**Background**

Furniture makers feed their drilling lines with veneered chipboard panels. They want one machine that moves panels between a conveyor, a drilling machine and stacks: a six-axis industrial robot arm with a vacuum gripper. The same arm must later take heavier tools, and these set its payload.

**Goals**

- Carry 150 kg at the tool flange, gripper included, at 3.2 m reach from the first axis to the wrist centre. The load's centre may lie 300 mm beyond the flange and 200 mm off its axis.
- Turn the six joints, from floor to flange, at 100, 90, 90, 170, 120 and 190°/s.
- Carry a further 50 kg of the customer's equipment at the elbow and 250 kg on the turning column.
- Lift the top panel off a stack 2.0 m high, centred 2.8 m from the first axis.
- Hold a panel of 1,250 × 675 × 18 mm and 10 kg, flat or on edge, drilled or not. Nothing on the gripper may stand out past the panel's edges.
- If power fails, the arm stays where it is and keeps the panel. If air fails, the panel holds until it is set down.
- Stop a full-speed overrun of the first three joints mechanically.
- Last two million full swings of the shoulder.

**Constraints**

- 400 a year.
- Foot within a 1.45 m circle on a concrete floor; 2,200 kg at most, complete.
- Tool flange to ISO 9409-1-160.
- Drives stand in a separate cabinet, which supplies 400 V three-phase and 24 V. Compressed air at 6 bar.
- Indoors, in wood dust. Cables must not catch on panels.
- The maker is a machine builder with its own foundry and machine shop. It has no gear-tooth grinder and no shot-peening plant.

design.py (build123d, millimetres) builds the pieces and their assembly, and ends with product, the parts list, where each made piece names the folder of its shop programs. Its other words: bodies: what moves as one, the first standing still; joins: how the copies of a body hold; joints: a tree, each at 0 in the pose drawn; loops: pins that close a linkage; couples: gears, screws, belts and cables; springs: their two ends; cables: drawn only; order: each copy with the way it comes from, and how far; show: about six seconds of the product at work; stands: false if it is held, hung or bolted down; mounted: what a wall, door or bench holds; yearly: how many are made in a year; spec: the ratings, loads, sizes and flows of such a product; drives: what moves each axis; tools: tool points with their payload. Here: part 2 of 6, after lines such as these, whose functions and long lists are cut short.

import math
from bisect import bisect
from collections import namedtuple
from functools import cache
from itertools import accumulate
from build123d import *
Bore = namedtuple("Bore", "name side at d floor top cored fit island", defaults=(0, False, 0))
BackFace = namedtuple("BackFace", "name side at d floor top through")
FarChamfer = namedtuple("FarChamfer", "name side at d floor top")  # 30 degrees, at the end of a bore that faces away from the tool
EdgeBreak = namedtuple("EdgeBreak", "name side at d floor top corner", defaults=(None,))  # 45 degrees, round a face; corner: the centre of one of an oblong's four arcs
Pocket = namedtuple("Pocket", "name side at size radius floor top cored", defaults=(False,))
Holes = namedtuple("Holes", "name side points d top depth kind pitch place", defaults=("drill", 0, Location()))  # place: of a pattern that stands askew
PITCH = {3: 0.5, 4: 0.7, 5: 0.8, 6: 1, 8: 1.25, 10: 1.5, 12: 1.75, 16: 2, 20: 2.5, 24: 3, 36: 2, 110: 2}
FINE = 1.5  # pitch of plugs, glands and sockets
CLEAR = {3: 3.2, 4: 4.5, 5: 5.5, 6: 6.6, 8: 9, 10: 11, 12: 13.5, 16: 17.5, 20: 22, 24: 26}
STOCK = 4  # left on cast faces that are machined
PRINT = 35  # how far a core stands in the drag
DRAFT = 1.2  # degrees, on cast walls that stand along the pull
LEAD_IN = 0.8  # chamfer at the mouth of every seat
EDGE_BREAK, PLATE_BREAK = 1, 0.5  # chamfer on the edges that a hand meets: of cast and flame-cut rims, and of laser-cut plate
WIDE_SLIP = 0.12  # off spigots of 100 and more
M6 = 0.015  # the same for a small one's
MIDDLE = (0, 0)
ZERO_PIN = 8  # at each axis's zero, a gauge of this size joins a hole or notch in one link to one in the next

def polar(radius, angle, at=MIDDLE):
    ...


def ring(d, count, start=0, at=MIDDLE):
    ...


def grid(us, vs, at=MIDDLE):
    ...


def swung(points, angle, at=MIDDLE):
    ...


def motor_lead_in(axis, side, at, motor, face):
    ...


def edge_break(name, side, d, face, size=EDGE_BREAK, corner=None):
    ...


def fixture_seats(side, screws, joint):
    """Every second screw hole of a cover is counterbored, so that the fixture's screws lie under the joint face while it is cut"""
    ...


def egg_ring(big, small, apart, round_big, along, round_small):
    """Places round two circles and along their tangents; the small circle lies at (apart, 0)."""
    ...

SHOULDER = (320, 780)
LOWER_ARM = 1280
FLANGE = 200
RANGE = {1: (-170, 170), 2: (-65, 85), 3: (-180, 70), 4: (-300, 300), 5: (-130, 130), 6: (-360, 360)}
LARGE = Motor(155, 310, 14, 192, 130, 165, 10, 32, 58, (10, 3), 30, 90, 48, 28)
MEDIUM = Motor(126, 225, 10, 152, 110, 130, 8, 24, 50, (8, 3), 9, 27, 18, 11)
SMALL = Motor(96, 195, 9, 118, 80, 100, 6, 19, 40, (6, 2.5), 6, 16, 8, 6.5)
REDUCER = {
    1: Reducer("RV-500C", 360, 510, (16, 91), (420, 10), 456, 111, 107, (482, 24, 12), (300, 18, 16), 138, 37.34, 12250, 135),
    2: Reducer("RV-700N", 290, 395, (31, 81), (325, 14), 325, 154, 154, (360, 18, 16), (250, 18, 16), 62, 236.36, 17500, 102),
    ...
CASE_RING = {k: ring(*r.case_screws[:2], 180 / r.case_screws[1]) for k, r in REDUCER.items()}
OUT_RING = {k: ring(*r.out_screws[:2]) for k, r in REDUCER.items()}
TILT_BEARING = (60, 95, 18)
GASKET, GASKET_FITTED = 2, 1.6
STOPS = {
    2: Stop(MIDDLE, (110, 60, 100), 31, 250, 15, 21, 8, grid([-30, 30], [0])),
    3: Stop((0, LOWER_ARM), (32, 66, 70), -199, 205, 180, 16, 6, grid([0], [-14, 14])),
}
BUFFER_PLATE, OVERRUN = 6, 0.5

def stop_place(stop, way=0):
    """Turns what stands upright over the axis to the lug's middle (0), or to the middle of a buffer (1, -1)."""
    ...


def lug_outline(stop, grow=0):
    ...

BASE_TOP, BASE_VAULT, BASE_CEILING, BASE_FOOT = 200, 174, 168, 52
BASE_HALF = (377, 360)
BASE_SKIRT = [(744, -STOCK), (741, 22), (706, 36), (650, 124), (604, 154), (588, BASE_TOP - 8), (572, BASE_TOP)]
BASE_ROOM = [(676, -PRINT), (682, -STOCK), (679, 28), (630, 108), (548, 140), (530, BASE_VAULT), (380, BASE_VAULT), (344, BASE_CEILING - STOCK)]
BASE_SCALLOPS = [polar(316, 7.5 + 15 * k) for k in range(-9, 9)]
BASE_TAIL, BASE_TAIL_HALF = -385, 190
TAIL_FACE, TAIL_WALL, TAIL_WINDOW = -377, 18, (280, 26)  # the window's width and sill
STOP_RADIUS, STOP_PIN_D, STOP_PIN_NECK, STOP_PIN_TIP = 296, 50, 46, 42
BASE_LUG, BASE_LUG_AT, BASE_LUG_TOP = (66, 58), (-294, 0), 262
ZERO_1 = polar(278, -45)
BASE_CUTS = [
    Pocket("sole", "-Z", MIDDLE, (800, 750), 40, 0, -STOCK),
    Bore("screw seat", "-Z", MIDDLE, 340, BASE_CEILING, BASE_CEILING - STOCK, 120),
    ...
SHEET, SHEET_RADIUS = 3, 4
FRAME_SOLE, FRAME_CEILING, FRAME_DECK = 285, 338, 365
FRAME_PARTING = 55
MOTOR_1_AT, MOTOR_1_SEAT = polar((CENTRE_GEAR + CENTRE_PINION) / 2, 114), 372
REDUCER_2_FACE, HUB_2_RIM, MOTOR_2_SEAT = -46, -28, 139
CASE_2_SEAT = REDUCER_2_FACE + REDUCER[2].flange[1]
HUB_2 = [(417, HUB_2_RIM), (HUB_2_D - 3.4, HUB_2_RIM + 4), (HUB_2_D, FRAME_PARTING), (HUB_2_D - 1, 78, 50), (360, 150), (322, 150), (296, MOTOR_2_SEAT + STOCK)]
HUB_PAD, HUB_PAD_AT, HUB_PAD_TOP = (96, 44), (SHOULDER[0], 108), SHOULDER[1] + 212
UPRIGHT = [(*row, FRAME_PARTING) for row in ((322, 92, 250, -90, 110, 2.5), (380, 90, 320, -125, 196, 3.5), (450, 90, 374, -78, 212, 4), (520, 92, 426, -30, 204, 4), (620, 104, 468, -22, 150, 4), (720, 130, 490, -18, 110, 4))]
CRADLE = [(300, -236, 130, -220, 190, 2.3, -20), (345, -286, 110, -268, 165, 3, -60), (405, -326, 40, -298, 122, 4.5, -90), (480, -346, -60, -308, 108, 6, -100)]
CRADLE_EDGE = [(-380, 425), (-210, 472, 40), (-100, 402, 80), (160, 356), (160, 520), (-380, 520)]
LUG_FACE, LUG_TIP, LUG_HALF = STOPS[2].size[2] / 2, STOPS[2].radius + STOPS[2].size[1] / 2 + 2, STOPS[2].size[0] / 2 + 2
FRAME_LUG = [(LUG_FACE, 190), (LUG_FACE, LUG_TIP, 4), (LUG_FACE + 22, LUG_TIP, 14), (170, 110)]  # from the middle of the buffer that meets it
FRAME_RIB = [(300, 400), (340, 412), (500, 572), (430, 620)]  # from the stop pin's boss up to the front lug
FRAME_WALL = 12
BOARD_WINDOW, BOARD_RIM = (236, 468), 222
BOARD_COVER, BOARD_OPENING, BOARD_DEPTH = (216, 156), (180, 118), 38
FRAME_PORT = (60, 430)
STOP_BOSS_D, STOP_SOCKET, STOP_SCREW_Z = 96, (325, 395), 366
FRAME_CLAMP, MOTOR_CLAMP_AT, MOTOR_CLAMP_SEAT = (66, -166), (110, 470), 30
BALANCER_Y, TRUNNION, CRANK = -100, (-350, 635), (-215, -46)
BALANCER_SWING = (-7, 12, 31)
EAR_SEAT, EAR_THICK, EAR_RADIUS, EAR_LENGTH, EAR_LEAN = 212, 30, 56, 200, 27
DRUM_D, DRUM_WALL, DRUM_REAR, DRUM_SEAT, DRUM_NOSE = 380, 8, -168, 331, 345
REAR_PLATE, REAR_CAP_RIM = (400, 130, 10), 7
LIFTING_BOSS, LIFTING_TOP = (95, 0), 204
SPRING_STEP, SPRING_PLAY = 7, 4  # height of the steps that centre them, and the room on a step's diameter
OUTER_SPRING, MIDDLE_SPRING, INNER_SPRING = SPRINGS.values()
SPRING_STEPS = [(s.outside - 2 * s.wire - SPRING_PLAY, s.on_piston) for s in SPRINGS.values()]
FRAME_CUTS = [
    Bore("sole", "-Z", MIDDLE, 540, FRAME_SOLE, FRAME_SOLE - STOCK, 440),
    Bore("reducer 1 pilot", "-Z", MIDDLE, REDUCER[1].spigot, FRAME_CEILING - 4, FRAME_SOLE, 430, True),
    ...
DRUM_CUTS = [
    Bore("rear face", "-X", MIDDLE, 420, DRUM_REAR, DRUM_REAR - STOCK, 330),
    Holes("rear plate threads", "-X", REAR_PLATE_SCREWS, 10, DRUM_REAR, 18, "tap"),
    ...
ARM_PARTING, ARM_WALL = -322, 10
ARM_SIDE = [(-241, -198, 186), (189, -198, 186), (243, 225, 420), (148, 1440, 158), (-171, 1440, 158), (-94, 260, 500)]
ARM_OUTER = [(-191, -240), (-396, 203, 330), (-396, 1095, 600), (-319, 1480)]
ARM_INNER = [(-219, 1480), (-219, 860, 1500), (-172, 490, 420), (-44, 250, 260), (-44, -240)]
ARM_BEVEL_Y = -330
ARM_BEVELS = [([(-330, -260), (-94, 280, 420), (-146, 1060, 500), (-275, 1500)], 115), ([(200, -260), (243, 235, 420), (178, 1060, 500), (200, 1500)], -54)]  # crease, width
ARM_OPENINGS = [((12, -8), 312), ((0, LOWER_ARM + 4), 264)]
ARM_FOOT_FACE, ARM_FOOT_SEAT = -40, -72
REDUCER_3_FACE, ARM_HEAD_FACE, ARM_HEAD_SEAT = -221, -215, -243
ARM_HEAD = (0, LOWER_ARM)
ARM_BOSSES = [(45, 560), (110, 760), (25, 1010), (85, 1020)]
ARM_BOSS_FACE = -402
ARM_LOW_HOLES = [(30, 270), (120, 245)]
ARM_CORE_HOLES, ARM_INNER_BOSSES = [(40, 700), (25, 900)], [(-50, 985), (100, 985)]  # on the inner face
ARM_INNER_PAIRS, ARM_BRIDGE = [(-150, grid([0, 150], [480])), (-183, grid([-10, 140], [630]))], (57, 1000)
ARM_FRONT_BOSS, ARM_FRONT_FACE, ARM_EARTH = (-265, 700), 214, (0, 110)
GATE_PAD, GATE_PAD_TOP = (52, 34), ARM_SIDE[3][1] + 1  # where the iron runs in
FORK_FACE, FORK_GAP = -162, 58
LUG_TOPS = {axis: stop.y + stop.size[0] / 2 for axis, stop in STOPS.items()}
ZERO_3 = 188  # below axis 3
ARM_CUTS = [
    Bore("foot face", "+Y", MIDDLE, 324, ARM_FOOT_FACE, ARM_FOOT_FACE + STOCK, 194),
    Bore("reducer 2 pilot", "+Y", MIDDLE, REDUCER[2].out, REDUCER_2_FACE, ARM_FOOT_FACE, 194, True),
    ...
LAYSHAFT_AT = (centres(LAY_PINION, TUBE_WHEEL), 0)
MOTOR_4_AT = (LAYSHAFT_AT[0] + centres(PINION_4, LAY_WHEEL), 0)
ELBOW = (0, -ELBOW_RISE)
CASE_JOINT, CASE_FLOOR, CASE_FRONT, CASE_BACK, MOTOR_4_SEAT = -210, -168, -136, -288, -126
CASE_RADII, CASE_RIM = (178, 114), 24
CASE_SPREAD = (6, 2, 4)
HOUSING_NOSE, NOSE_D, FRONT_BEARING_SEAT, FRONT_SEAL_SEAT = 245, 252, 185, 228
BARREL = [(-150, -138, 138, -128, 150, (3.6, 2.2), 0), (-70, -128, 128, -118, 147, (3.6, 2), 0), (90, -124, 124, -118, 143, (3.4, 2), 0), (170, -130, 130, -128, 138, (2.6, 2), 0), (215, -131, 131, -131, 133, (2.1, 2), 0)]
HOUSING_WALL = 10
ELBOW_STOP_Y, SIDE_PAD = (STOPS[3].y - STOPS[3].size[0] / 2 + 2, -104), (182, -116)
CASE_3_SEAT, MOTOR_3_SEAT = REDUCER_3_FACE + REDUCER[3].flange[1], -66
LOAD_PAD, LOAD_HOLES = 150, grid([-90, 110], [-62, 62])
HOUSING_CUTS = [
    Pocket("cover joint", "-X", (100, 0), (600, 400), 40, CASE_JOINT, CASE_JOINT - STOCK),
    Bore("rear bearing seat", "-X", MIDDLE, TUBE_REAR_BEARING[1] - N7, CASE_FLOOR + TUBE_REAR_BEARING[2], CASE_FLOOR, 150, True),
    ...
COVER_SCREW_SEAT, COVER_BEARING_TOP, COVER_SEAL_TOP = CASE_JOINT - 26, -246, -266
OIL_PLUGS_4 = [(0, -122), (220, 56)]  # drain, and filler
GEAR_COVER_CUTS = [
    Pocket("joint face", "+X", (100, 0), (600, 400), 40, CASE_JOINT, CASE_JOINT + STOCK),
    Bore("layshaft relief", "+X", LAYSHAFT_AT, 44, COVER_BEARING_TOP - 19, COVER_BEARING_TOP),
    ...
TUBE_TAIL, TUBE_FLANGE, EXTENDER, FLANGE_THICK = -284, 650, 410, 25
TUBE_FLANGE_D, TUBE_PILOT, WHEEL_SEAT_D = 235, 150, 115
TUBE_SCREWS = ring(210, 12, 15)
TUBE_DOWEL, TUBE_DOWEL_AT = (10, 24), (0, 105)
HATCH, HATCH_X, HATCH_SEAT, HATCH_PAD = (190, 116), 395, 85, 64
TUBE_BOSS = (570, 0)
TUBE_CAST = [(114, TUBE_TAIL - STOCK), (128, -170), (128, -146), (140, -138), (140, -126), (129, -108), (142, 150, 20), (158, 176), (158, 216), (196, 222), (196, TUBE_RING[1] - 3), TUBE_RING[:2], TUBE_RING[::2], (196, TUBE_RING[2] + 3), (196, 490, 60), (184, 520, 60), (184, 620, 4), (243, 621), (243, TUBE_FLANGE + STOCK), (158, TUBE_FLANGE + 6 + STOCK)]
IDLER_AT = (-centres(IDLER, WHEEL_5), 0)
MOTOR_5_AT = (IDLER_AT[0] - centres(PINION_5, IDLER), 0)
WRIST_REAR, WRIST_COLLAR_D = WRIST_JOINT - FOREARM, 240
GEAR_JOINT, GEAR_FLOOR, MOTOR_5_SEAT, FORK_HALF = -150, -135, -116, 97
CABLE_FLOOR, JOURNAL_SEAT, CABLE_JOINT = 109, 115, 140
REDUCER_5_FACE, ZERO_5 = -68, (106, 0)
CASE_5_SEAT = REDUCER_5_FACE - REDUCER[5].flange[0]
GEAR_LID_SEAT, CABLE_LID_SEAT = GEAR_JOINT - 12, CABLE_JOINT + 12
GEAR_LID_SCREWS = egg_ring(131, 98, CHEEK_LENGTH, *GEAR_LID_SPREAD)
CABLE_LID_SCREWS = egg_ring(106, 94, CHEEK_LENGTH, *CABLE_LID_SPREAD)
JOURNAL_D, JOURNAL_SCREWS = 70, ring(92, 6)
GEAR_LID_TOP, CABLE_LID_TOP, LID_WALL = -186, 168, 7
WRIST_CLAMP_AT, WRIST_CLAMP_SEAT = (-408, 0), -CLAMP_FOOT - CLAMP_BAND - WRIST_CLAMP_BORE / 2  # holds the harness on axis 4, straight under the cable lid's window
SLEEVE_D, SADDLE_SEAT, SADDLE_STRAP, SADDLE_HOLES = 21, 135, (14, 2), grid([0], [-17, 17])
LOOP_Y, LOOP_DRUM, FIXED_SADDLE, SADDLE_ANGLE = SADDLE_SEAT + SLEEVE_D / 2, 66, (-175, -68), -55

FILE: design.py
JOURNAL_BORE, GUIDE_WALL, GUIDE_RIM, GUIDE_FILLET, GUIDE_INSERT = 48, 3, 2.4, 1.5, (4, 5, 6)
GUIDE_LEDGE, GUIDE_MOUTH = (swung([(7, -40), (end, -40), (end, 40), (7, 40)], -45) for end in (40, -40))
GUIDE_FOOT_SCREWS = [polar(14.5, -45 + way * 22) for way in (-1, 1)]
OIL_PLUGS_5 = [((-45, -92), GEAR_LID_TOP + 4), ((-222, 25), GEAR_LID_TOP - 4)]  # drain and filler, with their seats
WRIST_CUTS = [
    Pocket("gear lid joint", "-Y", (-160, 0), (660, 330), 40, GEAR_JOINT, GEAR_JOINT - STOCK),
    Bore("reducer 5 seat", "-Y", MIDDLE, REDUCER[5].outside + 3, CASE_5_SEAT, GEAR_FLOOR, 170),
    Bore("reducer 5 pilot", "-Y", MIDDLE, REDUCER[5].front[0], 1 - FORK_HALF, CASE_5_SEAT, 170, True),
    Bore("motor 5 pilot", "-Y", MOTOR_5_AT, MEDIUM.spigot, MOTOR_5_SEAT + STOCK + 1, GEAR_FLOOR, 100, True),
    BackFace("motor 5 seat", "-Y", MOTOR_5_AT, MEDIUM.corner + 4, MOTOR_5_SEAT + 10, MOTOR_5_SEAT, MEDIUM.spigot),
    motor_lead_in(5, "-Y", MOTOR_5_AT, MEDIUM, MOTOR_5_SEAT),
    Holes("idler axle seat", "-Y", [IDLER_AT], 40, GEAR_FLOOR - STOCK, STOCK, "spot"),
    Bore("idler axle bore", "-Y", IDLER_AT, 22, GEAR_FLOOR + 24, GEAR_FLOOR, 0, True),
    Holes("reducer 5 threads", "-Y", CASE_RING[5], 8, CASE_5_SEAT, 12, "tap"),
    Holes("motor 5 threads", "+Y", ring(MEDIUM.circle, 4, 45, MOTOR_5_AT), MEDIUM.screw, MOTOR_5_SEAT, 12, "tap"),
    Holes("gear lid threads", "-Y", GEAR_LID_SCREWS, 8, GEAR_JOINT, 16, "tap"),
    Pocket("cable lid joint", "+Y", (-160, 0), (660, 330), 40, CABLE_JOINT, CABLE_JOINT + STOCK),
    Bore("journal seat", "+Y", MIDDLE, 130, JOURNAL_SEAT, JOURNAL_SEAT + STOCK, 60),
    Bore("journal bore", "+Y", MIDDLE, JOURNAL_D, FORK_HALF - 1, JOURNAL_SEAT, 60, True),
    Holes("journal threads", "+Y", JOURNAL_SCREWS, 8, JOURNAL_SEAT, 18, "tap through"),
    Holes("cable lid threads", "+Y", CABLE_LID_SCREWS, 8, CABLE_JOINT, 16, "tap"),
    Pocket("saddle seat", "+Y", (FIXED_SADDLE[0], FIXED_SADDLE[1] + 6), (36, 60), 11, SADDLE_SEAT, CABLE_JOINT),
    Holes("saddle threads", "+Y", swung(SADDLE_HOLES, 0, FIXED_SADDLE), 4, SADDLE_SEAT, 8, "tap"),
    Holes("clamp thread", "+Y", [WRIST_CLAMP_AT], 10, WRIST_CLAMP_SEAT, 15, "tap"),
    Bore("rear face", "-X", MIDDLE, 256, WRIST_REAR, WRIST_REAR - STOCK, 120),
    edge_break("collar", "-X", WRIST_COLLAR_D, WRIST_REAR),
    Bore("extender pilot", "-X", MIDDLE, TUBE_PILOT, WRIST_REAR + 8, WRIST_REAR, 120, True),
    Holes("extender threads", "-X", TUBE_SCREWS, 12, WRIST_REAR, 24, "tap"),
    Holes("dowel hole", "-X", [TUBE_DOWEL_AT], TUBE_DOWEL[0], WRIST_REAR, TUBE_DOWEL[1] / 2 + 2, "ream"),
    Holes("zero hole", "+Y", [ZERO_5], ZERO_PIN, CABLE_JOINT, CABLE_JOINT - FORK_HALF, "ream through"),  # under the cable lid's rim
]
GEAR_LID_CUTS = [
    Pocket("joint face", "+Y", (-160, 0), (660, 330), 40, GEAR_JOINT, GEAR_JOINT + STOCK),
    Holes("screw holes", "+Y", GEAR_LID_SCREWS, CLEAR[8], GEAR_JOINT + STOCK, 20),
    fixture_seats("+Y", GEAR_LID_SCREWS, GEAR_JOINT),
    Holes("screw seats", "-Y", GEAR_LID_SCREWS, 14, GEAR_LID_SEAT - 2, 2, "spot"),
    *[Holes("oil plug seat", "-Y", [at], 26, level - 4, 4, "spot") for at, level in OIL_PLUGS_5],
    *[Holes("oil plug thread", "-Y", [at], 16, level, 14, "tap through", FINE) for at, level in OIL_PLUGS_5],
]
CABLE_LID_CUTS = [
    Pocket("joint face", "-Y", (-160, 0), (660, 330), 40, CABLE_JOINT, CABLE_JOINT - STOCK),
    Holes("screw holes", "-Y", CABLE_LID_SCREWS, CLEAR[8], CABLE_JOINT - STOCK, 20),
    fixture_seats("-Y", CABLE_LID_SCREWS, CABLE_JOINT),
    Holes("screw seats", "+Y", CABLE_LID_SCREWS, 14, CABLE_LID_SEAT + 2, 2, "spot"),
]

# ---- Tilting body and tool disc, x toward the flange
REDUCER_6_FACE, MOTOR_6_SEAT, TILT_SLOT, TILT_SIDE = 170, 84, 51, 91
CASE_6_SEAT = REDUCER_6_FACE - REDUCER[6].flange[1]
TILT_RADIUS = 84
TILT_ROWS = [(0, -84, 84, -74, 89, 6, 0), (45, -87, 87, -80, 90, 4.5, 0), (90, -92, 92, -91, 92, 2.5, 0), (CASE_6_SEAT + STOCK, -94, 94, -94, 94, 2, 0)]
TILT_BEARING_SEAT, GUIDE_SEAT = 72, 69
OIL_PLUG_6, OIL_PLUG_6_SEAT = (98, 0), 90
STAY_SEAT, STAY_SCREWS = 102, grid([119], [-28, 28])
ZERO_6 = (0, -96)
TILT_CUTS = [
    Bore("reducer 6 seat", "+X", MIDDLE, 232, CASE_6_SEAT, CASE_6_SEAT + STOCK, 136),
    Bore("reducer 6 pilot", "+X", MIDDLE, REDUCER[6].spigot, 99, CASE_6_SEAT, 70, True),
    Bore("motor 6 pilot", "+X", MIDDLE, SMALL.spigot, MOTOR_6_SEAT - STOCK - 1, 99, 70, True),
    BackFace("motor 6 seat", "+X", MIDDLE, SMALL.corner + 4, MOTOR_6_SEAT - 10, MOTOR_6_SEAT, SMALL.spigot),
    motor_lead_in(6, "+X", MIDDLE, SMALL, MOTOR_6_SEAT),
    Holes("reducer 6 threads", "+X", CASE_RING[6], 8, CASE_6_SEAT, 18, "tap"),
    Holes("motor 6 threads", "-X", ring(SMALL.circle, 4, 45), SMALL.screw, MOTOR_6_SEAT, 9, "tap"),
    Bore("reducer 5 pilot", "-Y", MIDDLE, REDUCER[5].out, REDUCER_5_FACE, -TILT_SIDE, 0, True),
    Holes("reducer 5 threads", "-Y", OUT_RING[5], 8, REDUCER_5_FACE, 11, "tap"),
    Bore("bearing relief", "+Y", MIDDLE, 86, GUIDE_SEAT, TILT_SIDE),
    Holes("cable guide threads", "+Y", GUIDE_FOOT_SCREWS, 4, GUIDE_SEAT, 12, "tap"),
    Bore("bearing seat", "+Y", MIDDLE, TILT_BEARING[1] - M6, TILT_BEARING_SEAT, TILT_SIDE, 86, True),
    *[Holes("oil plug seat", side, [OIL_PLUG_6], 18, way * (OIL_PLUG_6_SEAT + 4), 4, "spot") for side, way in (("+Z", 1), ("-Z", -1))],
    *[Holes("oil plug thread", side, [OIL_PLUG_6], 10, way * OIL_PLUG_6_SEAT, 22, "tap", 1) for side, way in (("+Z", 1), ("-Z", -1))],
    Pocket("stay seat", "+Z", (122, 0), (32, 96), 11, STAY_SEAT, STAY_SEAT + 3),
    Holes("stay threads", "+Z", STAY_SCREWS, 6, STAY_SEAT, 11, "tap"),
    Holes("zero hole 5", "+Y", [ZERO_5], ZERO_PIN, TILT_SIDE + 2, 8, "ream"),
    Holes("zero hole 6", "+X", [ZERO_6], ZERO_PIN, CASE_6_SEAT, 12, "ream"),
]
# Tool flange to ISO 9409-1-160-11-M12
DISC_D, DISC_RECESS, DISC_BACK, DISC_SCREW_SEAT = 200, 100, 176, 181
DISC_DOWEL, *DISC_THREADS = ring(160, 12, 90)
DISC_CUTS = [
    Holes("screw holes", "+Z", OUT_RING[6], CLEAR[10], FLANGE - 8, 22),
    Holes("screw seats", "+Z", OUT_RING[6], 18, FLANGE - 8, FLANGE - 8 - DISC_SCREW_SEAT, "spot"),
    Holes("tool threads", "+Z", DISC_THREADS, 12, FLANGE, FLANGE - DISC_BACK, "tap through"),
    Holes("dowel hole", "+Z", [DISC_DOWEL], 12, FLANGE, FLANGE - DISC_BACK, "ream through"),
    *[Pocket("zero notch", "+Z", (0, ZERO_6[1] - 5), (ZERO_PIN, ZERO_PIN + 10), ZERO_PIN / 2, floor, floor + 13) for floor in (FLANGE - 13, DISC_BACK - 1)],
]

# ---- Gripper, down from the flange; its length runs along y
SPACER, SPACER_FLANGE, SPACER_NECK, SPACER_PILOT = 75, 15, 110, 60  # the neck passes through the feed-through
SPACER_DOWEL, SPACER_BOLTS, SPACER_SCREWS = polar(80, 0), ring(160, 6, 30), ring(86, 6)
ADAPTER_DOWEL, ADAPTER_DOWEL_AT = (8, 20), polar(43, 30)
# A rotary feed-through takes air and signals across axis 6: its rotor stands on the adapter plate, and a stay ties its stator to the tilt body
SWIVEL_D, SWIVEL_TRACK, SWIVEL_FOOT, SWIVEL_HIGH = 176, 146, 16, 46
SWIVEL_SCREWS, ROTOR_PORTS = ring(160, 3, 90), {"air": -60, "gripper": 100}
STATOR_BACK = FLANGE + SPACER - SWIVEL_HIGH
STATOR_SCREW, STATOR_PORTS = (STATOR_BACK + 7, 0), {"air": (62, 93), "gripper": (48, 97)}
ADAPTER, ADAPTER_CORNER = (450, 240, 15), 12
RAIL, RAIL_X = (100, 50, 850), 175
BEAM, BEAM_Y = (40, 40, 620), 300
TIE, TIE_CORNER, TIE_Y = (450, 90, 6), 6, 375
HANGER, POST, POST_PITCH = (40, 110, 10), (22, 15), 76
BAR, BAR_X, BAR_HEAD = (100, 40, 1000), 240, 90
FOAM = 15
PANEL = (675, 1250, 18)
RAIL_TOP = -SPACER - ADAPTER[2]
BEAM_TOP = RAIL_TOP - RAIL[1]
HANGER_TOP = BEAM_TOP - BEAM[1]
BAR_TOP = HANGER_TOP - HANGER[2] - POST[1]
FOAM_TOP = BAR_TOP - BAR[1]
ADAPTER_ROWS = [-90, 0, 90]
ADAPTER_SCREWS = grid([-RAIL_X, RAIL_X], ADAPTER_ROWS)
HANGERS = grid([-BAR_X, BAR_X], [-BEAM_Y, BEAM_Y])
POST_ROWS = [y + way * POST_PITCH / 2 for y in (-BEAM_Y, BEAM_Y) for way in (-1, 1)]
SUCTION_HOLES, RESTRICTOR = grid([-27, 27], range(-455, 456, 70)), 0.8  # an uncovered cell leaks 5 l/min
HEAD_SCREWS, SUCTION_PORTS = grid([0], [-11, -29]), grid([-27, 27], [-BAR[1] / 2])
VALVE_AT, VALVE_SCREWS, SWITCH_X = (140, -335), [65, 105], -60
JUNCTION_AT, JUNCTION_SCREWS = (-128, 0), grid([12], [-50, 50])
RAIL_CUTS = [
    Holes("plate threads", "+Z", grid([0], [-TIE_Y, *ADAPTER_ROWS, TIE_Y]), 8, 0, 18, "tap"),
    Holes("beam threads", "-Z", grid([0], [-BEAM_Y, BEAM_Y]), 10, -RAIL[1], 24, "tap"),
]
BEAM_CUTS = [
    Holes("rail screw holes", "+Z", grid([-RAIL_X, RAIL_X], [0]), CLEAR[10], 0, BEAM[1]),
    Holes("hanger threads", "-Z", grid([-BAR_X, BAR_X], [0]), 8, -BEAM[1], 18, "tap"),
]
BAR_CUTS = [
    Holes("post threads", "+Z", grid([0], POST_ROWS), 8, 0, 23, "tap"),
    Holes("suction holes", "-Z", SUCTION_HOLES, RESTRICTOR, -BAR[1], 4),
    *[Holes("head threads", side, HEAD_SCREWS, 6, way * BAR[2] / 2, 15, "tap") for side, way in (("+Y", 1), ("-Y", -1))],
]
SPACER_CUTS = [
    Holes("flange holes", "+Z", SPACER_BOLTS, CLEAR[12], 0, SPACER_FLANGE),
    Holes("dowel hole", "+Z", [SPACER_DOWEL], 12, 0, SPACER_FLANGE, "ream through"),
    Holes("plate threads", "-Z", SPACER_SCREWS, 10, -SPACER, 24, "tap"),
    Holes("plate dowel hole", "-Z", [ADAPTER_DOWEL_AT], ADAPTER_DOWEL[0], -SPACER, ADAPTER_DOWEL[1] / 2, "ream"),
]

# ---- Boards behind the frame's cover: middle, size and mounting holes
BOARD, BOARD_CORNER, STANDOFF = 1.6, 5, 25
COVER_FACE = BOARD_RIM + GASKET_FITTED + SHEET
BOARD_FACE = COVER_FACE - STANDOFF - BOARD
BATTERY, BATTERY_AT = (52, 30, 16), (-44, -26)
MEASURING_BOARD = ((-24, 0), (116, 106), grid([-53, 53], [-48, 48]))
BRAKE_BOARD = ((60, 0), (48, 106), grid([-19, 19], [-48, 48]))
BUTTONS, BUTTON_D = grid([10.5, -10.5], [8, -13, -34]) + [(0, 36)], 12  # one for each brake, and one that enables them


# ======== Sketching and feature helpers

WAYS = {sign + axis: Vector(*(way * (axis == a) for a in "XYZ")) for axis in "XYZ" for sign, way in (("+", 1), ("-", -1))}
UPWARD = Plane(origin=(0, 0, 0), x_dir=(0, 0, 1), z_dir=(0, 1, 0))  # rows that rise along z
SIDEWAYS = Plane(origin=(0, 0, 0), x_dir=(1, 0, 0), z_dir=(0, 1, 0))  # rows along x that part across y
ON_FACE = (Align.CENTER, Align.CENTER, Align.MIN)
CUT = Mode.SUBTRACT


def point(side, at, level):
    place = list(at)
    place.insert("XYZ".index(side[-1]), level)
    return Vector(*place)


def plane(side, level=0, at=MIDDLE):
    return Plane(origin=point(side, at, level), x_dir=WAYS["+Y" if side[-1] == "X" else "+X"], z_dir=WAYS[side])


def seat(side, level=0, at=MIDDLE):
    return plane(side, level, at).location


def outline(corners, place=lambda u, v: Vector(u, v)):
    """A face through corners (u, v) or (u, v, radius)."""
    spots, runs = [place(*c[:2]) for c in corners], []
    for k, (corner, here) in enumerate(zip(corners, spots)):
        if len(corner) == 2:
            runs.append([here])
            continue
        back, on = (spots[k - 1] - here).normalized(), (spots[(k + 1) % len(spots)] - here).normalized()
        half = math.radians(back.get_angle(on)) / 2
        leg, crown = corner[2] / math.tan(half), corner[2] / math.sin(half) - corner[2]
        runs.append([here + back * leg, here + (back + on).normalized() * crown, here + on * leg])
    edges = []
    for run, following in zip(runs, runs[1:] + runs[:1]):
        edges += [Edge.make_three_point_arc(*run)] if len(run) == 3 else []
        edges.append(Edge.make_line(run[-1], following[0]))
    return Face(Wire(edges))


def oblong(width, height, radius):
    with BuildSketch() as sketch:
        if 2 * radius < min(width, height):
            RectangleRounded(width, height, radius)
        else:
            SlotOverall(max(width, height), min(width, height), rotation=90 * (height > width))
    return sketch.sketch.face()


def egg(big, small, apart):
    """Two circles joined by their tangents; the small one lies at (apart, 0)."""
    way = 0 if apart > 0 else 180
    edge = math.degrees(math.acos((big - small) / abs(apart)))
    a, b, c = (polar(big, way + turn) for turn in (edge, 180, -edge))
    d, e, f = (polar(small, way + turn, (apart, 0)) for turn in (-edge, 0, edge))
    return Face(Wire([Edge.make_three_point_arc(a, b, c), Edge.make_line(c, d), Edge.make_three_point_arc(d, e, f), Edge.make_line(f, a)]))


def egg_body(side, radii, apart, steps, edge=0, at=MIDDLE):
    """A drafted egg through steps (level, inset); edge rounds its last face."""
    with BuildPart() as part:
        loft([plane(side, level, at) * egg(radii[0] - inset, radii[1] - inset, apart) for level, inset in steps], ruled=True)
        if edge:
            ends = part.faces().sort_by(Axis((0, 0, 0), WAYS[side]))
            fillet(ends[-1 if steps[-1][0] > steps[0][0] else 0].edges(), edge)
    return part.part


def chamfered(profile):
    """The corners of a turned profile (diameter, level) or (diameter, level, chamfer)."""
    corners = []
    for k, (d, level, *size) in enumerate(profile):
        for other in (profile[k - 1], profile[(k + 1) % len(profile)]) if size else ():
            share = size[0] / math.hypot((other[0] - d) / 2, other[1] - level)
            corners.append((d + (other[0] - d) * share, level + (other[1] - level) * share))
        corners += [] if size else [(d, level)]
    return corners


def revolved(profile, axis="Z", at=MIDDLE, mode=Mode.ADD):
    """Revolves corners (diameter, level) or (diameter, level, radius), at one place or at a list of them."""
    section = outline(profile, lambda d, level: point(axis, (0, -d / 2), level))
    shape = Solid.revolve(section, 360, Axis((0, 0, 0), WAYS["+" + axis]))
    add([Pos(point(axis, place, 0)) * shape for place in (at if isinstance(at, list) else [at])], mode=mode)


def solid(profile):
    """Closes an outer profile on the axis."""
    return [(0, profile[0][1]), *profile, (0, profile[-1][1])]


def boss(axis, at, d, start, end, draft=0, edge=0, mode=Mode.ADD):
    """A round boss that narrows from start to end."""
    tip = d - 2 * abs(end - start) * math.tan(math.radians(draft))
    revolved(solid([(d, start), (tip, end, edge) if edge else (tip, end)]), axis, at, mode)


def slab(axis, corners, start, end, mode=Mode.ADD):
    extrude(outline(corners, lambda u, v: point(axis, (u, v), start)), amount=end - start, dir=WAYS["+" + axis], mode=mode)


def drafted_slab(axis, corners, start, parting, end, mode=Mode.ADD):
    """A slab that narrows both ways from a parting."""
    face = outline(corners, lambda u, v: point(axis, (u, v), parting))
    for level in (start, end):
        way = point(axis, MIDDLE, level - parting)
        extrude(face if face.normal_at().dot(way) > 0 else -face, amount=way.length, taper=DRAFT, mode=mode)


def pad(axis, at, size, radius, start, end, draft=0, mode=Mode.ADD):
    """A pad with round corners that narrows from start to end."""
    inset = abs(end - start) * math.tan(math.radians(draft))
    first = plane("+" + axis, start, at) * oblong(*size, radius)
    if draft:
        loft([first, plane("+" + axis, end, at) * oblong(size[0] - 2 * inset, size[1] - 2 * inset, radius - inset)], ruled=True, mode=mode)
    else:
        extrude(first, amount=end - start, mode=mode)


def soft_slab(axis, corners, start, end, edge):
    """A slab with both faces' edges rounded."""
    with BuildPart() as part:
        slab(axis, corners, start, end)
        ends = part.faces().sort_by(Axis((0, 0, 0), WAYS["+" + axis]))
        fillet(ends[0].edges() + ends[-1].edges(), edge)
    return part.part


def cutters(cut):
    """What one machined feature takes away. Threads stand at their major diameter."""
    if isinstance(cut, Holes):
        steps = [(cut.d, 0.5), (cut.d, -cut.depth - (0 if cut.kind in ("tap", "spot", "blind") else 0.5))]
        if cut.kind == "blind":
            steps.append((cut.d / 2, -cut.depth - 0.15 * cut.d))  # the drill's point
        if cut.kind == "tap":
            pitch = cut.pitch or PITCH[cut.d]
            steps += [(cut.d - pitch, -cut.depth), (cut.d - pitch, -cut.depth - 2 * pitch)]
        profile, spots = solid(steps), [cut.place * seat(cut.side, cut.top, at) for at in cut.points]
    else:
        height, spots = abs(cut.top - cut.floor), [seat(cut.side, cut.floor, cut.at)]
        if isinstance(cut, Pocket):
            return [spots[0] * Solid.extrude(oblong(*cut.size, cut.radius), (0, 0, height + 1))]
        if isinstance(cut, BackFace):
            profile = solid([(cut.d, 0), (cut.d, height)])
        elif isinstance(cut, FarChamfer):
            profile = solid([(cut.d + 2 * (height - level) * math.tan(math.radians(30)), level) for level in (-0.5, height + 0.5)])
        elif isinstance(cut, EdgeBreak):
            profile = [(cut.d - 2 * level, level) for level in (height + 1, -1)] + [(cut.d + 2, height + 1)]
        else:
            wall, island = [(cut.d, 0), (cut.d, height + 1)], [(cut.island, height + 1), (cut.island, 0)]
            if cut.fit and cut.island:
                island[:1] = [(cut.island - 2 * LEAD_IN - 2, height + 1), (cut.island, height - LEAD_IN)]
            elif cut.fit:
                wall[1:] = [(cut.d, height - LEAD_IN), (cut.d + 2 * LEAD_IN + 2, height + 1)]
            profile = wall + island
    shape = Solid.revolve(outline(profile, lambda d, z: Vector(d / 2, 0, z)), 360, Axis.Z)
    return [spot * shape for spot in spots]


def machine(cuts):
    """Takes the machined features off the part in hand."""
    if cuts:
        add([shape for cut in cuts for shape in cutters(cut)], mode=CUT)


def pierce(points, d):
    """Round holes in the sketch in hand."""
    add([Face(Wire.make_circle(d / 2, Plane(origin=(*at, 0)))) for at in points], mode=CUT)


def oval(x, y0, y1, z0, z1, above, below, mid):
    """A section across x between an ellipse (2) and a square (6), drafted 1.5 degrees from its widest line."""
    y, half, edges = (y0 + y1) / 2, (y1 - y0) / 2, []
    for high, power in ((z1 - mid, above), (z0 - mid, below)):
        lean = min(math.tan(math.radians(1.5)) * abs(high), 0.6 * half)
        turns = [k * math.pi / 400 for k in range(401)]
        rise = [abs(math.sin(t)) ** (2 / power) if 0 < k < 400 else 0 for k, t in enumerate(turns)]
        fine = [(y + (half - lean * r) * math.copysign(abs(math.cos(t)) ** (2 / power), math.cos(t)), mid + high * r) for t, r in zip(turns, rise)]
        run = [0, *accumulate(math.dist(a, b) for a, b in zip(fine, fine[1:]))]
        spots = [(bisect(run, s := run[-1] * k / 12) - 1, s) for k in range(1, 12)]
        between = [[p + (q - p) * (s - run[i]) / (run[i + 1] - run[i]) for p, q in zip(fine[i], fine[i + 1])] for i, s in spots]
        ways = [Vector(0, -lean, way * high).normalized() * (run[-1] / 12) for way in (1, -1)]
        edges.append(Edge.make_spline([Vector(x, *p) for p in (fine[0], *between, fine[-1])], ways, parameters=list(range(13)), scale=False))
    return Wire(edges)


def even(rows, count):
    """Rows at even steps, on curves that pass through the given ones without overshoot."""
    steps = [math.hypot(b[0] - a[0], max(abs(v - u) for u, v in zip(a[1:5], b[1:5]))) for a, b in zip(rows, rows[1:])]
    rates = [[(v - u) / h for u, v in zip(a, b)] for a, b, h in zip(rows, rows[1:], steps)]
    slopes = [rates[0], *([2 * p * q / (p + q) if p * q > 0 else 0 for p, q in zip(a, b)] for a, b in zip(rates, rates[1:])), rates[-1]]
    out = []
    for i in range(count):
        s, k = i * sum(steps) / (count - 1), 0
        while k < len(steps) - 1 and s > steps[k]:
            s, k = s - steps[k], k + 1
        t, h = s / steps[k], steps[k]
        out.append([(1 + 2 * t) * (1 - t) ** 2 * a + t * (1 - t) ** 2 * h * p + t * t * (3 - 2 * t) * b + t * t * (t - 1) * h * q for a, b, p, q in zip(rows[k], rows[k + 1], slopes[k], slopes[k + 1])])
    return out


def body(rows, wall=0, at=Plane.XY, count=7):
    """A smooth solid through rows (x, y0, y1, z0, z1, fullness, widest line); with wall, the room inside it."""
    rows = [(x, y0 + wall, y1 - wall, z0 + wall, z1 - wall, *(n if isinstance(n, tuple) else (n, n)), mid) for x, y0, y1, z0, z1, n, mid in rows]
    return Solid.make_loft([at * oval(*row) for row in even(rows, count)])


def teeth(gear):
    """The outline of a 20 degree involute spur gear, with a tooth on +x."""
    pitch = gear.module * gear.teeth / 2
    pressure = math.radians(20)
    base, tip, root = pitch * math.cos(pressure), pitch + gear.module * (1 + gear.shift), pitch - gear.module * (1.25 - gear.shift)
    thick = gear.module * (math.pi / 2 + 2 * gear.shift * math.tan(pressure)) - gear.thinning
    foot = max(base, root)
    flank = []
    for share in (0, 0.5, 1) if gear.teeth > 30 else (0, 0.1, 0.3, 0.65, 1):
        radius = foot + (tip - foot) * share
        roll = math.acos(base / radius)
        flank.append((radius, math.degrees(thick / (2 * pitch) + math.tan(pressure) - pressure - math.tan(roll) + roll)))
    edges, step = [], 360 / gear.teeth
    for k in range(gear.teeth):
        rising, falling = ([Vector(polar(r, k * step + way * half)) for r, half in flank] for way in (-1, 1))
        gap = [polar(root, k * step + flank[0][1]), polar(root, (k + 1) * step - flank[0][1])]
        edges += [Edge.make_three_point_arc(*side[i:i + 3]) for side in (rising, falling) for i in range(0, len(flank) - 1, 2)]
        edges += [Edge.make_line(rising[-1], falling[-1]), Edge.make_line(*gap)]
        if root < base:
            edges += [Edge.make_line(falling[0], gap[0]), Edge.make_line(gap[1], polar(foot, (k + 1) * step - flank[0][1]))]
    return Wire(edges)


def tip_d(gear):
    return gear.module * (gear.teeth + 2 + 2 * gear.shift)


def keyway(bore, width, height, start, end, mode=CUT):
    slab("Z", grid([0], [-width / 2, width / 2]) + grid([bore / 2 + height], [width / 2, -width / 2]), start, end, mode)


# ======== Castings: each is its skin less its cores, then machined


@cache
def base_skin():
    with BuildPart() as part:
        revolved(solid(BASE_SKIRT))
        for sx, sy in grid([-1, 1], [-1, 1]):
            foot = (sx * (BASE_HALF[0] - 104), sy * (BASE_HALF[1] - 96))
            loft([plane("+Z", z, foot) * oblong(208 - 2 * inset, 192 - 2 * inset, 70 - inset) for z, inset in ((-STOCK, 0), (BASE_FOOT - 4, 2), (BASE_FOOT + STOCK, 8))], ruled=True)
        for angle in (29.5, 60.5, 119.5, -29.5, -60.5, -119.5):  # ribs beside the feet
            add(Rot(0, 0, angle) * Solid.make_loft([Plane.XY.offset(z) * Pos(x, 0) * oblong(length, width, 7).outer_wire() for z, x, length, width in ((-STOCK, 370, 56, 26), (128, 310, 18, 18))], True))
        pad("Z", (BASE_TAIL + 110, 0), (220, 2 * BASE_TAIL_HALF), 30, -STOCK, BASE_TOP + 1, 1.5)
        pad("X", (0, BASE_TOP / 2), (400, 240), 1, BASE_TAIL - 1, TAIL_FACE - STOCK, mode=CUT)
        boss("Z", BASE_SCALLOPS, 60, BASE_TOP + 2, 136, 6, 0, CUT)
        pad("Z", BASE_LUG_AT, BASE_LUG, 8, BASE_TOP - 5, BASE_LUG_TOP, DRAFT)  # meets the stop pin just past 170 degrees
        loft([plane("+Z", z, BASE_LUG_AT) * oblong(BASE_LUG[0] - less, BASE_LUG[1] + more, 8) for z, less, more in ((BASE_TOP - 4, 0.6, 60), (BASE_TOP + 4, 1.2, 18), (BASE_TOP + 11, 1.8, 2), (BASE_TOP + 18, 2.4, -3))], ruled=True)  # its root
    return part.part


@cache
def base_core():
    with BuildPart() as tail_wall:
        pad("X", (0, BASE_TOP / 2), (2 * BASE_TAIL_HALF, BASE_TOP + 2 * STOCK), 1, TAIL_FACE - STOCK, TAIL_FACE + TAIL_WALL)
        pad("X", (0, TAIL_WINDOW[1] + BASE_TOP / 2), (TAIL_WINDOW[0], BASE_TOP), 12, BASE_TAIL, TAIL_FACE + TAIL_WALL, mode=CUT)
    with BuildPart() as part:
        revolved(solid(BASE_ROOM))
        for end in (-PRINT, BASE_CEILING - STOCK):
            pad("Z", (BASE_TAIL + 90, 0), (260, 2 * BASE_TAIL_HALF - 48), 24, -STOCK, end, 2)
        boss("Z", MIDDLE, 124, BASE_CEILING - 10, BASE_TOP + 2, 2)
        add(tail_wall.part, mode=CUT)
    return part.part


def make_base():
    with BuildPart() as part:
        add(base_skin())
        add(base_core(), mode=CUT)
        machine(BASE_CUTS[:1])
        machine(BASE_CUTS[1:])
    return part.part

@cache
def frame_skin():
    with BuildPart() as drum:
        revolved(solid([(DRUM_D + 32, -200), (DRUM_D + 32, -108), (DRUM_D + 12, -98), (DRUM_D + 12, 330)]), "X")
    with BuildPart() as cradle:
        add(body(CRADLE, at=UPWARD))
        add(body(CRADLE, 30, UPWARD), mode=CUT)
        slab("Y", CRADLE_EDGE, -400, 300, CUT)
        pad("Z", (75, -100), (160, 250), 30, FRAME_DECK - 1, 420, mode=CUT)  # open in front, for the harness
        seat_pad = swung([(-50, -68, 14), (50, -68, 14), (56, -232, 20), (-44, -212, 20)], EAR_LEAN, TRUNNION)
        for way in (-1, 1):
            slab("Y", seat_pad, BALANCER_Y + way * (EAR_SEAT - 40), BALANCER_Y + way * (EAR_SEAT + STOCK))
        for swing in BALANCER_SWING:
            add(Pos(point("Y", TRUNNION, BALANCER_Y)) * Rot(0, -swing, 0) * Rot(180, 0, 0) * drum.part, mode=CUT)
    with BuildPart() as part:
        revolved(solid([(520, FRAME_SOLE - STOCK), (532, FRAME_CEILING), (524, FRAME_DECK - 7), (508, FRAME_DECK)]))
        add(cradle.part)
        add(body(UPRIGHT, at=UPWARD))
        revolved(solid(HUB_2), "Y", SHOULDER)
        add(soft_slab("Y", [(14, 350), (150, 350), (190, 700), (118, 720, 20), (14, 400, 30)], 96, 124, 6))  # gusset beside motor 1
        boss("X", MOTOR_CLAMP_AT, 26, MOTOR_CLAMP_SEAT + 24, MOTOR_CLAMP_SEAT, 3)
        for end, way in zip(RANGE[2], (-1, 1)):
            lug = swung([(way * u, *rest) for u, *rest in FRAME_LUG], -end - STOPS[2].middle - way * (STOPS[2].spread + OVERRUN), SHOULDER)
            drafted_slab("Y", lug, STOPS[2].y - LUG_HALF, FRAME_PARTING, STOPS[2].y + LUG_HALF)
        drafted_slab("Y", FRAME_RIB, FRAME_PARTING - 40, FRAME_PARTING, FRAME_PARTING + 12)
        pad("Z", HUB_PAD_AT, HUB_PAD, 10, HUB_PAD_TOP - 36, HUB_PAD_TOP, 5)
        boss("Z", ZERO_1, 44, FRAME_SOLE + 5, FRAME_CEILING - 8, 3, 4)
        boss("Z", MOTOR_1_AT, 196, FRAME_CEILING - 8, MOTOR_1_SEAT + STOCK, 2)
        boss("Z", (STOP_RADIUS, 0), STOP_BOSS_D, STOP_SOCKET[0], STOP_SOCKET[1] + 22, 0, 12)
        slab("Z", [(225, -110), (STOP_RADIUS + 26, -39), (STOP_RADIUS + 26, 39), (225, 110)], STOP_SOCKET[0], FRAME_DECK + 14)  # blends it into the deck
        pad("Y", BOARD_WINDOW, (BOARD_COVER[0] + 8, BOARD_COVER[1] + 8), 20, 110, BOARD_RIM + STOCK, 2)
    return part.part


@cache
def frame_core():
    with BuildPart() as room:
        add(body(UPRIGHT, FRAME_WALL, UPWARD))
        revolved(solid([(422, -200), (422, 50), (360, 105), (360, 300)]), "Y", SHOULDER, CUT)
        boss("Z", MIDDLE, 900, 300, FRAME_DECK + 20, mode=CUT)
        boss("Z", (STOP_RADIUS, 0), STOP_BOSS_D - 2, FRAME_DECK, STOP_SOCKET[1] + 12, 0, 8, CUT)
    with BuildPart() as part:
        add(room.part)
        pad("Y", BOARD_WINDOW, [side - 2 * STOCK for side in BOARD_OPENING], 12 - STOCK, 120, BOARD_RIM + 10)
        pad("Z", (175, 25), (130, 200), 45, FRAME_DECK + 25, FRAME_DECK - 4, 3)
        boss("X", FRAME_PORT, 56, 84, 130)
        boss("Z", MIDDLE, 450, FRAME_SOLE - 10, FRAME_CEILING, 2)
        boss("Z", MIDDLE, 140, FRAME_CEILING - 5, FRAME_DECK + 2, 2)
        boss("Z", MIDDLE, 172, FRAME_DECK, FRAME_DECK + 50)
        boss("Z", MOTOR_1_AT, 68, FRAME_CEILING - 10, MOTOR_1_SEAT)
        boss("Z", MOTOR_1_AT, 122, MOTOR_1_SEAT + 10, MOTOR_1_SEAT - 8, 2)
        revolved(solid([(392, HUB_2_RIM - 1), (388, CASE_2_SEAT - STOCK), (317, CASE_2_SEAT - STOCK), (312, 113), (172, 113), (172, MOTOR_2_SEAT + 10)]), "Y", SHOULDER)
    return part.part


def make_frame():
    with BuildPart() as part:
        add(frame_skin())
        add(frame_core(), mode=CUT)
        machine(FRAME_CUTS)
    return part.part


def creases(shape):
    normals = {}
    for face in shape.faces():
        for edge in face.edges():
            normals.setdefault(edge, []).append(face.normal_at(edge @ 0.5))
    return [edge for edge, pair in normals.items() if pair[0].dot(pair[-1]) < 0.99]


def arm_body(wall=0):
    """With wall, the room inside."""
    def sheet(corners, axis, level, grow):
        face = outline(corners, lambda u, v: point(axis, (u, v), level))
        return Face(face.outer_wire().offset_2d(grow, kind=Kind.INTERSECTION)) if grow else face

    depth = ARM_OUTER[1][0] - ARM_BEVEL_Y
    with BuildPart() as part:
        loft([sheet(ARM_SIDE, "Y", y, (ARM_PARTING - y) * math.tan(math.radians(DRAFT)) - wall) for y in (-420, 0)], ruled=True)
        extrude(sheet([*ARM_INNER, (50, -240), (50, 1480)], "X", -300, wall), amount=600, dir=(1, 0, 0), mode=CUT)
        inner = [face for face in part.faces() if face.normal_at().Y > 0.5]
        fillet([edge for face in inner for edge in face.edges() if sum(edge in other.edges() for other in inner) == 1], 26 - wall)
        for crease, width in ARM_BEVELS:
            far, slant = -6 * width, Vector(width, depth, 0)
            beyond = sheet([*crease, (far, crease[-1][1]), (far, crease[0][1])], "Y", ARM_BEVEL_Y, wall * slant.length / -depth)
            extrude(Pos(slant * -1.5) * beyond, amount=3 * slant.length, dir=slant.normalized(), mode=CUT)
        extrude(sheet([*ARM_OUTER, (-500, 1480), (-500, -240)], "X", -300, wall), amount=600, dir=(1, 0, 0), mode=CUT)
        fillet(creases(part.part), 16 - wall)
    return part.part


def toward_eye(corners):
    return swung(corners, math.degrees(math.atan2(CRANK[1], CRANK[0])))


@cache
def lower_arm_skin():
    with BuildPart() as part:
        boss("Y", MIDDLE, 312, -60, ARM_FOOT_FACE + STOCK, 3)
        boss("Y", ARM_HEAD, 260, -232, ARM_HEAD_FACE + STOCK, 3)
        slab("Y", toward_eye([(135, -92), (272, -42, 48), (272, 42, 48), (135, 92)]), FORK_FACE - STOCK, ARM_FOOT_FACE - 2)
        for axis, root, flare in ((2, ARM_FOOT_FACE + STOCK, ((-64, 50), (0, 22), (2, 9), (6, 3), (11, 0))), (3, ARM_INNER[0][0], ((-3, 6), (3, 0)))):  # the stops' lugs
            steps = [(root + rise, grow) for rise, grow in flare] + [(LUG_TOPS[axis], 0)]
            loft([outline(lug_outline(STOPS[axis], grow), lambda u, v: point("Y", (u, v), y)) for y, grow in steps], ruled=True)
        boss("Y", ARM_INNER_BOSSES, 34, -224, ARM_HEAD_FACE, 25)
        for y, spots in ARM_INNER_PAIRS:
            boss("Y", spots, 44, y - 20, y, 25)
        pad("Y", ARM_BRIDGE, (70, 44), 18, -388, ARM_BOSS_FACE + 2, 25)
        boss("Y", ARM_BOSSES, 52, -388, ARM_BOSS_FACE, 25, 3)
        boss("Y", ARM_LOW_HOLES, 50, -380, ARM_BOSS_FACE + 4, 20, 3)
        boss("X", ARM_FRONT_BOSS, 64, 196, ARM_FRONT_FACE, 25, 3)
        pad("Z", (-11, ARM_PARTING + GATE_PAD[1] / 2), GATE_PAD, 3, GATE_PAD_TOP - 10, GATE_PAD_TOP + 3)
        add(arm_body())
    return part.part


@cache
def eye_slot():
    with BuildPart() as part:
        slab("Y", toward_eye([(159, -140), (320, -140), (320, 140), (159, 140)]), BALANCER_Y - FORK_GAP / 2, BALANCER_Y + FORK_GAP / 2)
    return part.part


@cache
def lower_arm_core():
    with BuildPart() as pads:
        boss("Y", MIDDLE, 310, -30, ARM_FOOT_SEAT - STOCK, 8)
        boss("Y", ARM_HEAD, 262, -210, ARM_HEAD_SEAT - STOCK, 8)
        slab("Y", toward_eye([(145, -150), (300, -150), (300, 150), (145, 150)]), FORK_FACE, -32)
        pad("Y", (0, LOWER_ARM - STOPS[3].radius), (420, 96), 20, -210, ARM_HEAD_FACE - 28, 25)  # under the stops' lugs, from flank to flank
        for size, floor, draft in (((520, 150), -92, 20), ((520, 40), -150, 4)):
            with BuildPart(mode=Mode.PRIVATE) as rib:
                pad("Y", (0, STOPS[2].radius), size, size[1] / 2 - 2, -30, floor, draft)
            add(stop_place(STOPS[2]) * rib.part)
    with BuildPart() as prints:
        for (at, d), start in zip(ARM_OPENINGS, (-175, -290)):
            boss("Y", at, d, start, -440, 1.5)
        boss("Y", MIDDLE, 202, -90, 0, 2)
        boss("Y", ARM_HEAD, 156, -260, -175, 2)
        boss("Y", ARM_CORE_HOLES, 70, -245, -150, 2)
    with BuildPart() as part:
        add(arm_body(ARM_WALL))
        add(pads.part, mode=CUT)
        add(prints.part)
    return part.part


def make_lower_arm():
    with BuildPart() as part:
        add(lower_arm_skin())
        add([lower_arm_core(), eye_slot()], mode=CUT)
        machine(ARM_CUTS)
    return part.part


@cache
def drum_skin():
    with BuildPart() as part:
        revolved(solid([(REAR_PLATE[0], DRUM_REAR - STOCK), (REAR_PLATE[0], -122), (DRUM_D, -110), (DRUM_D, 338, 34), (280, DRUM_NOSE - 2), (180, DRUM_NOSE - 1), (160, DRUM_NOSE + STOCK)]), "X")
        for way in (-1, 1):
            boss("Y", MIDDLE, 104, way * 178, way * (EAR_SEAT + 1), 5)
            boss("Y", MIDDLE, 64, way * EAR_SEAT, way * (EAR_SEAT + 22), 3)
        boss("Z", LIFTING_BOSS, 60, 184, LIFTING_TOP, 25, 4)
    return part.part


@cache
def drum_core():
    mouth, bore, step, hub = OUTER_SPRING.outside + SPRING_PLAY, DRUM_D - 2 * DRUM_WALL, MIDDLE_SPRING.outside + SPRING_PLAY, SPRING_STEPS[-1][0]
    seats = [(bore, OUTER_SPRING.on_drum - 40), (mouth, OUTER_SPRING.on_drum - 16), (mouth, OUTER_SPRING.on_drum, 2), (step + 4, OUTER_SPRING.on_drum), (step, DRUM_SEAT), (hub, DRUM_SEAT), (hub - 10, DRUM_SEAT - 12)]
    with BuildPart() as part:  # the front wall has a seat that centres each spring
        revolved(solid([(mouth, DRUM_REAR - 70), (mouth, -122), (bore, -100), *seats, (90, DRUM_SEAT - 12), (90, DRUM_NOSE + 70)]), "X")
    return part.part


def make_balancer_drum():
    with BuildPart() as part:
        add(drum_skin())
        add(drum_core(), mode=CUT)
        machine(DRUM_CUTS)
    return part.part


@cache
def housing_skin():
    with BuildPart() as case:
        add(egg_body("+X", CASE_RADII, MOTOR_4_AT[0], [(CASE_JOINT - STOCK, 0), (CASE_FRONT + 1, 2)], 12))
        ridge = (CASE_FRONT, 0)
        slab("Y", [ridge, polar(200, -90 - DRAFT, ridge), (0, -200), (0, 200), polar(200, 90 + DRAFT, ridge)], -200, 400, CUT)
    with BuildPart() as part:
        add(body(BARREL))
        boss("X", MIDDLE, NOSE_D, 200, HOUSING_NOSE + STOCK)
        add(case.part)
        revolved(solid([(342, CASE_3_SEAT - STOCK), (338, -98, 20), (280, MOTOR_3_SEAT + STOCK, 10)]), "Y", ELBOW)
        stop = STOPS[3]  # meets the lower arm's buffers, flat on, at both ends of axis 3
        faces = [swung([(way * stop.size[2] / 2, 146), (way * stop.size[2] / 2, stop.radius + stop.size[1] / 2 + 8, 8)][::way], end - stop.middle - way * (stop.spread + OVERRUN), ELBOW) for end, way in zip(RANGE[3], (1, -1))]
        add(soft_slab("Y", faces[0] + faces[1], *ELBOW_STOP_Y, 3))
        boss("Y", ELBOW, 338, ELBOW_STOP_Y[0] - 5, CASE_3_SEAT - STOCK, mode=CUT)
        slab("Y", [polar(120, 31, ELBOW), polar(300, 23, ELBOW), polar(300, 47, ELBOW), polar(120, 39, ELBOW)], ELBOW_STOP_Y[0] - 5, CASE_3_SEAT - STOCK, CUT)
        boss("X", MOTOR_4_AT, LARGE.corner + 10, CASE_FRONT - 14, MOTOR_4_SEAT + STOCK, 3)
        pad("Z", SIDE_PAD, (48, 40), 10, 0, 76, 3)
        for y in (-62, 62):
            pad("Z", (10, y), (250, 46), 23, 115, LOAD_PAD + STOCK, 6)
        pad("Y", (0, ELBOW[1] - ZERO_3 + 14), (28, 56), 13, CASE_3_SEAT + 2, CASE_3_SEAT + 30)
    return part.part


@cache
def housing_core():
    with BuildPart() as room:
        add(body(BARREL, HOUSING_WALL))
        boss("X", MIDDLE, 400, -124, 168, mode=Mode.INTERSECT)
        revolved(solid([(330, -150), (330, -100), (288, -74), (216, -46)]), "Y", ELBOW, CUT)
        boss("Z", LOAD_HOLES, 36, LOAD_PAD, LOAD_PAD - 34, 5, 4, CUT)
    with BuildPart() as part:
        add(room.part)
        boss("X", MIDDLE, 152, CASE_FLOOR - 5, -120)
        boss("X", MIDDLE, 196, 160, HOUSING_NOSE + 10)
        add(egg_body("+X", CASE_RADII, MOTOR_4_AT[0], [(CASE_JOINT - 10, CASE_RIM - 1), (CASE_FLOOR, CASE_RIM)], 2))
        boss("X", MOTOR_4_AT, 122, CASE_FLOOR - 5, MOTOR_4_SEAT + 10)
        revolved(solid([(258, CASE_3_SEAT - 10), (254, -88), (122, -88), (122, MOTOR_3_SEAT + 10)]), "Y", ELBOW)
    return part.part


def make_arm_housing():
    with BuildPart() as part:
        add(housing_skin())
        add(housing_core(), mode=CUT)
        machine(HOUSING_CUTS)
    return part.part


@cache
def gear_cover_skin():
    with BuildPart() as part:
        add(egg_body("+X", CASE_RADII, MOTOR_4_AT[0], [(CASE_JOINT + STOCK, 0), (CASE_BACK + 34, 1.5), (CASE_BACK, 22)], 10))
        boss("X", egg_ring(*CASE_RADII, MOTOR_4_AT[0], *CASE_SPREAD), 46, CASE_BACK - 1, COVER_SCREW_SEAT - 2, 2, mode=CUT)
    return part.part


@cache
def gear_cover_core():
    with BuildPart() as part:
        steps = [(CASE_JOINT + PRINT, CASE_RIM + 3), (CASE_JOINT + STOCK, CASE_RIM + 1), (CASE_BACK + 34, CASE_RIM + 6), (CASE_BACK + 12, CASE_RIM + 12)]
        add(egg_body("+X", CASE_RADII, MOTOR_4_AT[0], steps, 6))
        boss("X", LAYSHAFT_AT, 76, CASE_BACK + 6, COVER_BEARING_TOP, 3, mode=CUT)
        boss("X", MOTOR_4_AT, 64, CASE_BACK + 6, COVER_BEARING_TOP, 3, mode=CUT)
        boss("X", OIL_PLUGS_4, 36, CASE_BACK + 6, CASE_BACK + 15, 3, mode=CUT)
        boss("X", MIDDLE, 154, CASE_BACK + 6, COVER_SEAL_TOP, 3, mode=CUT)
        boss("X", MIDDLE, 112, COVER_SEAL_TOP + 1, CASE_BACK - 20, 2)
        for at, d in ((LAYSHAFT_AT, 40), (MOTOR_4_AT, 33)):
            boss("X", at, d, COVER_BEARING_TOP + 1, COVER_BEARING_TOP - 17, 3)
    return part.part


def make_gear_cover():
    with BuildPart() as part:
        add(gear_cover_skin())
        add(gear_cover_core(), mode=CUT)
        machine(GEAR_COVER_CUTS)
    return part.part


def flange_front(face):
    """The turned spigot, face and rim of a forearm flange, from the bore outward."""
    return chamfered([(116, face + 6), (TUBE_PILOT - WIDE_SLIP, face + 6, 1), (TUBE_PILOT - WIDE_SLIP, face), (TUBE_FLANGE_D, face, 1), (TUBE_FLANGE_D, face - FLANGE_THICK - 6)])


def rear_edge(d, face):
    """The chamfer between a face that looks along -x and its rim, run out past the rim."""
    return [(d - 2 * EDGE_BREAK, face), (d + 2 * EDGE_BREAK, face + 2 * EDGE_BREAK)]


def flange_back(face):
    """The turned seat of a forearm flange's screw heads, and its broken edge."""
    return [(188, face - FLANGE_THICK - 8), (188, face - FLANGE_THICK), *rear_edge(TUBE_FLANGE_D, face - FLANGE_THICK)]


def turn_off(path, clear):
    """Takes off all that lies outside a turned path along x, from the level clear on."""
    start = [(path[0][0], clear)] if clear != path[0][1] else []
    revolved([*start, *path, (300, path[-1][1]), (300, clear)], "X", mode=CUT)


@cache
def tube_skin():
    with BuildPart() as part:
        revolved(solid(TUBE_CAST), "X")
        for way in (-1, 1):
            pad("Y", (HATCH_X, 0), (HATCH[0] + 10, HATCH[1] + 10), HATCH[1] / 2 + 5, way * 55, way * (HATCH_SEAT + STOCK), 5)
            boss("Y", TUBE_BOSS, 44, way * 84, way * 95, 20, 2)
    return part.part
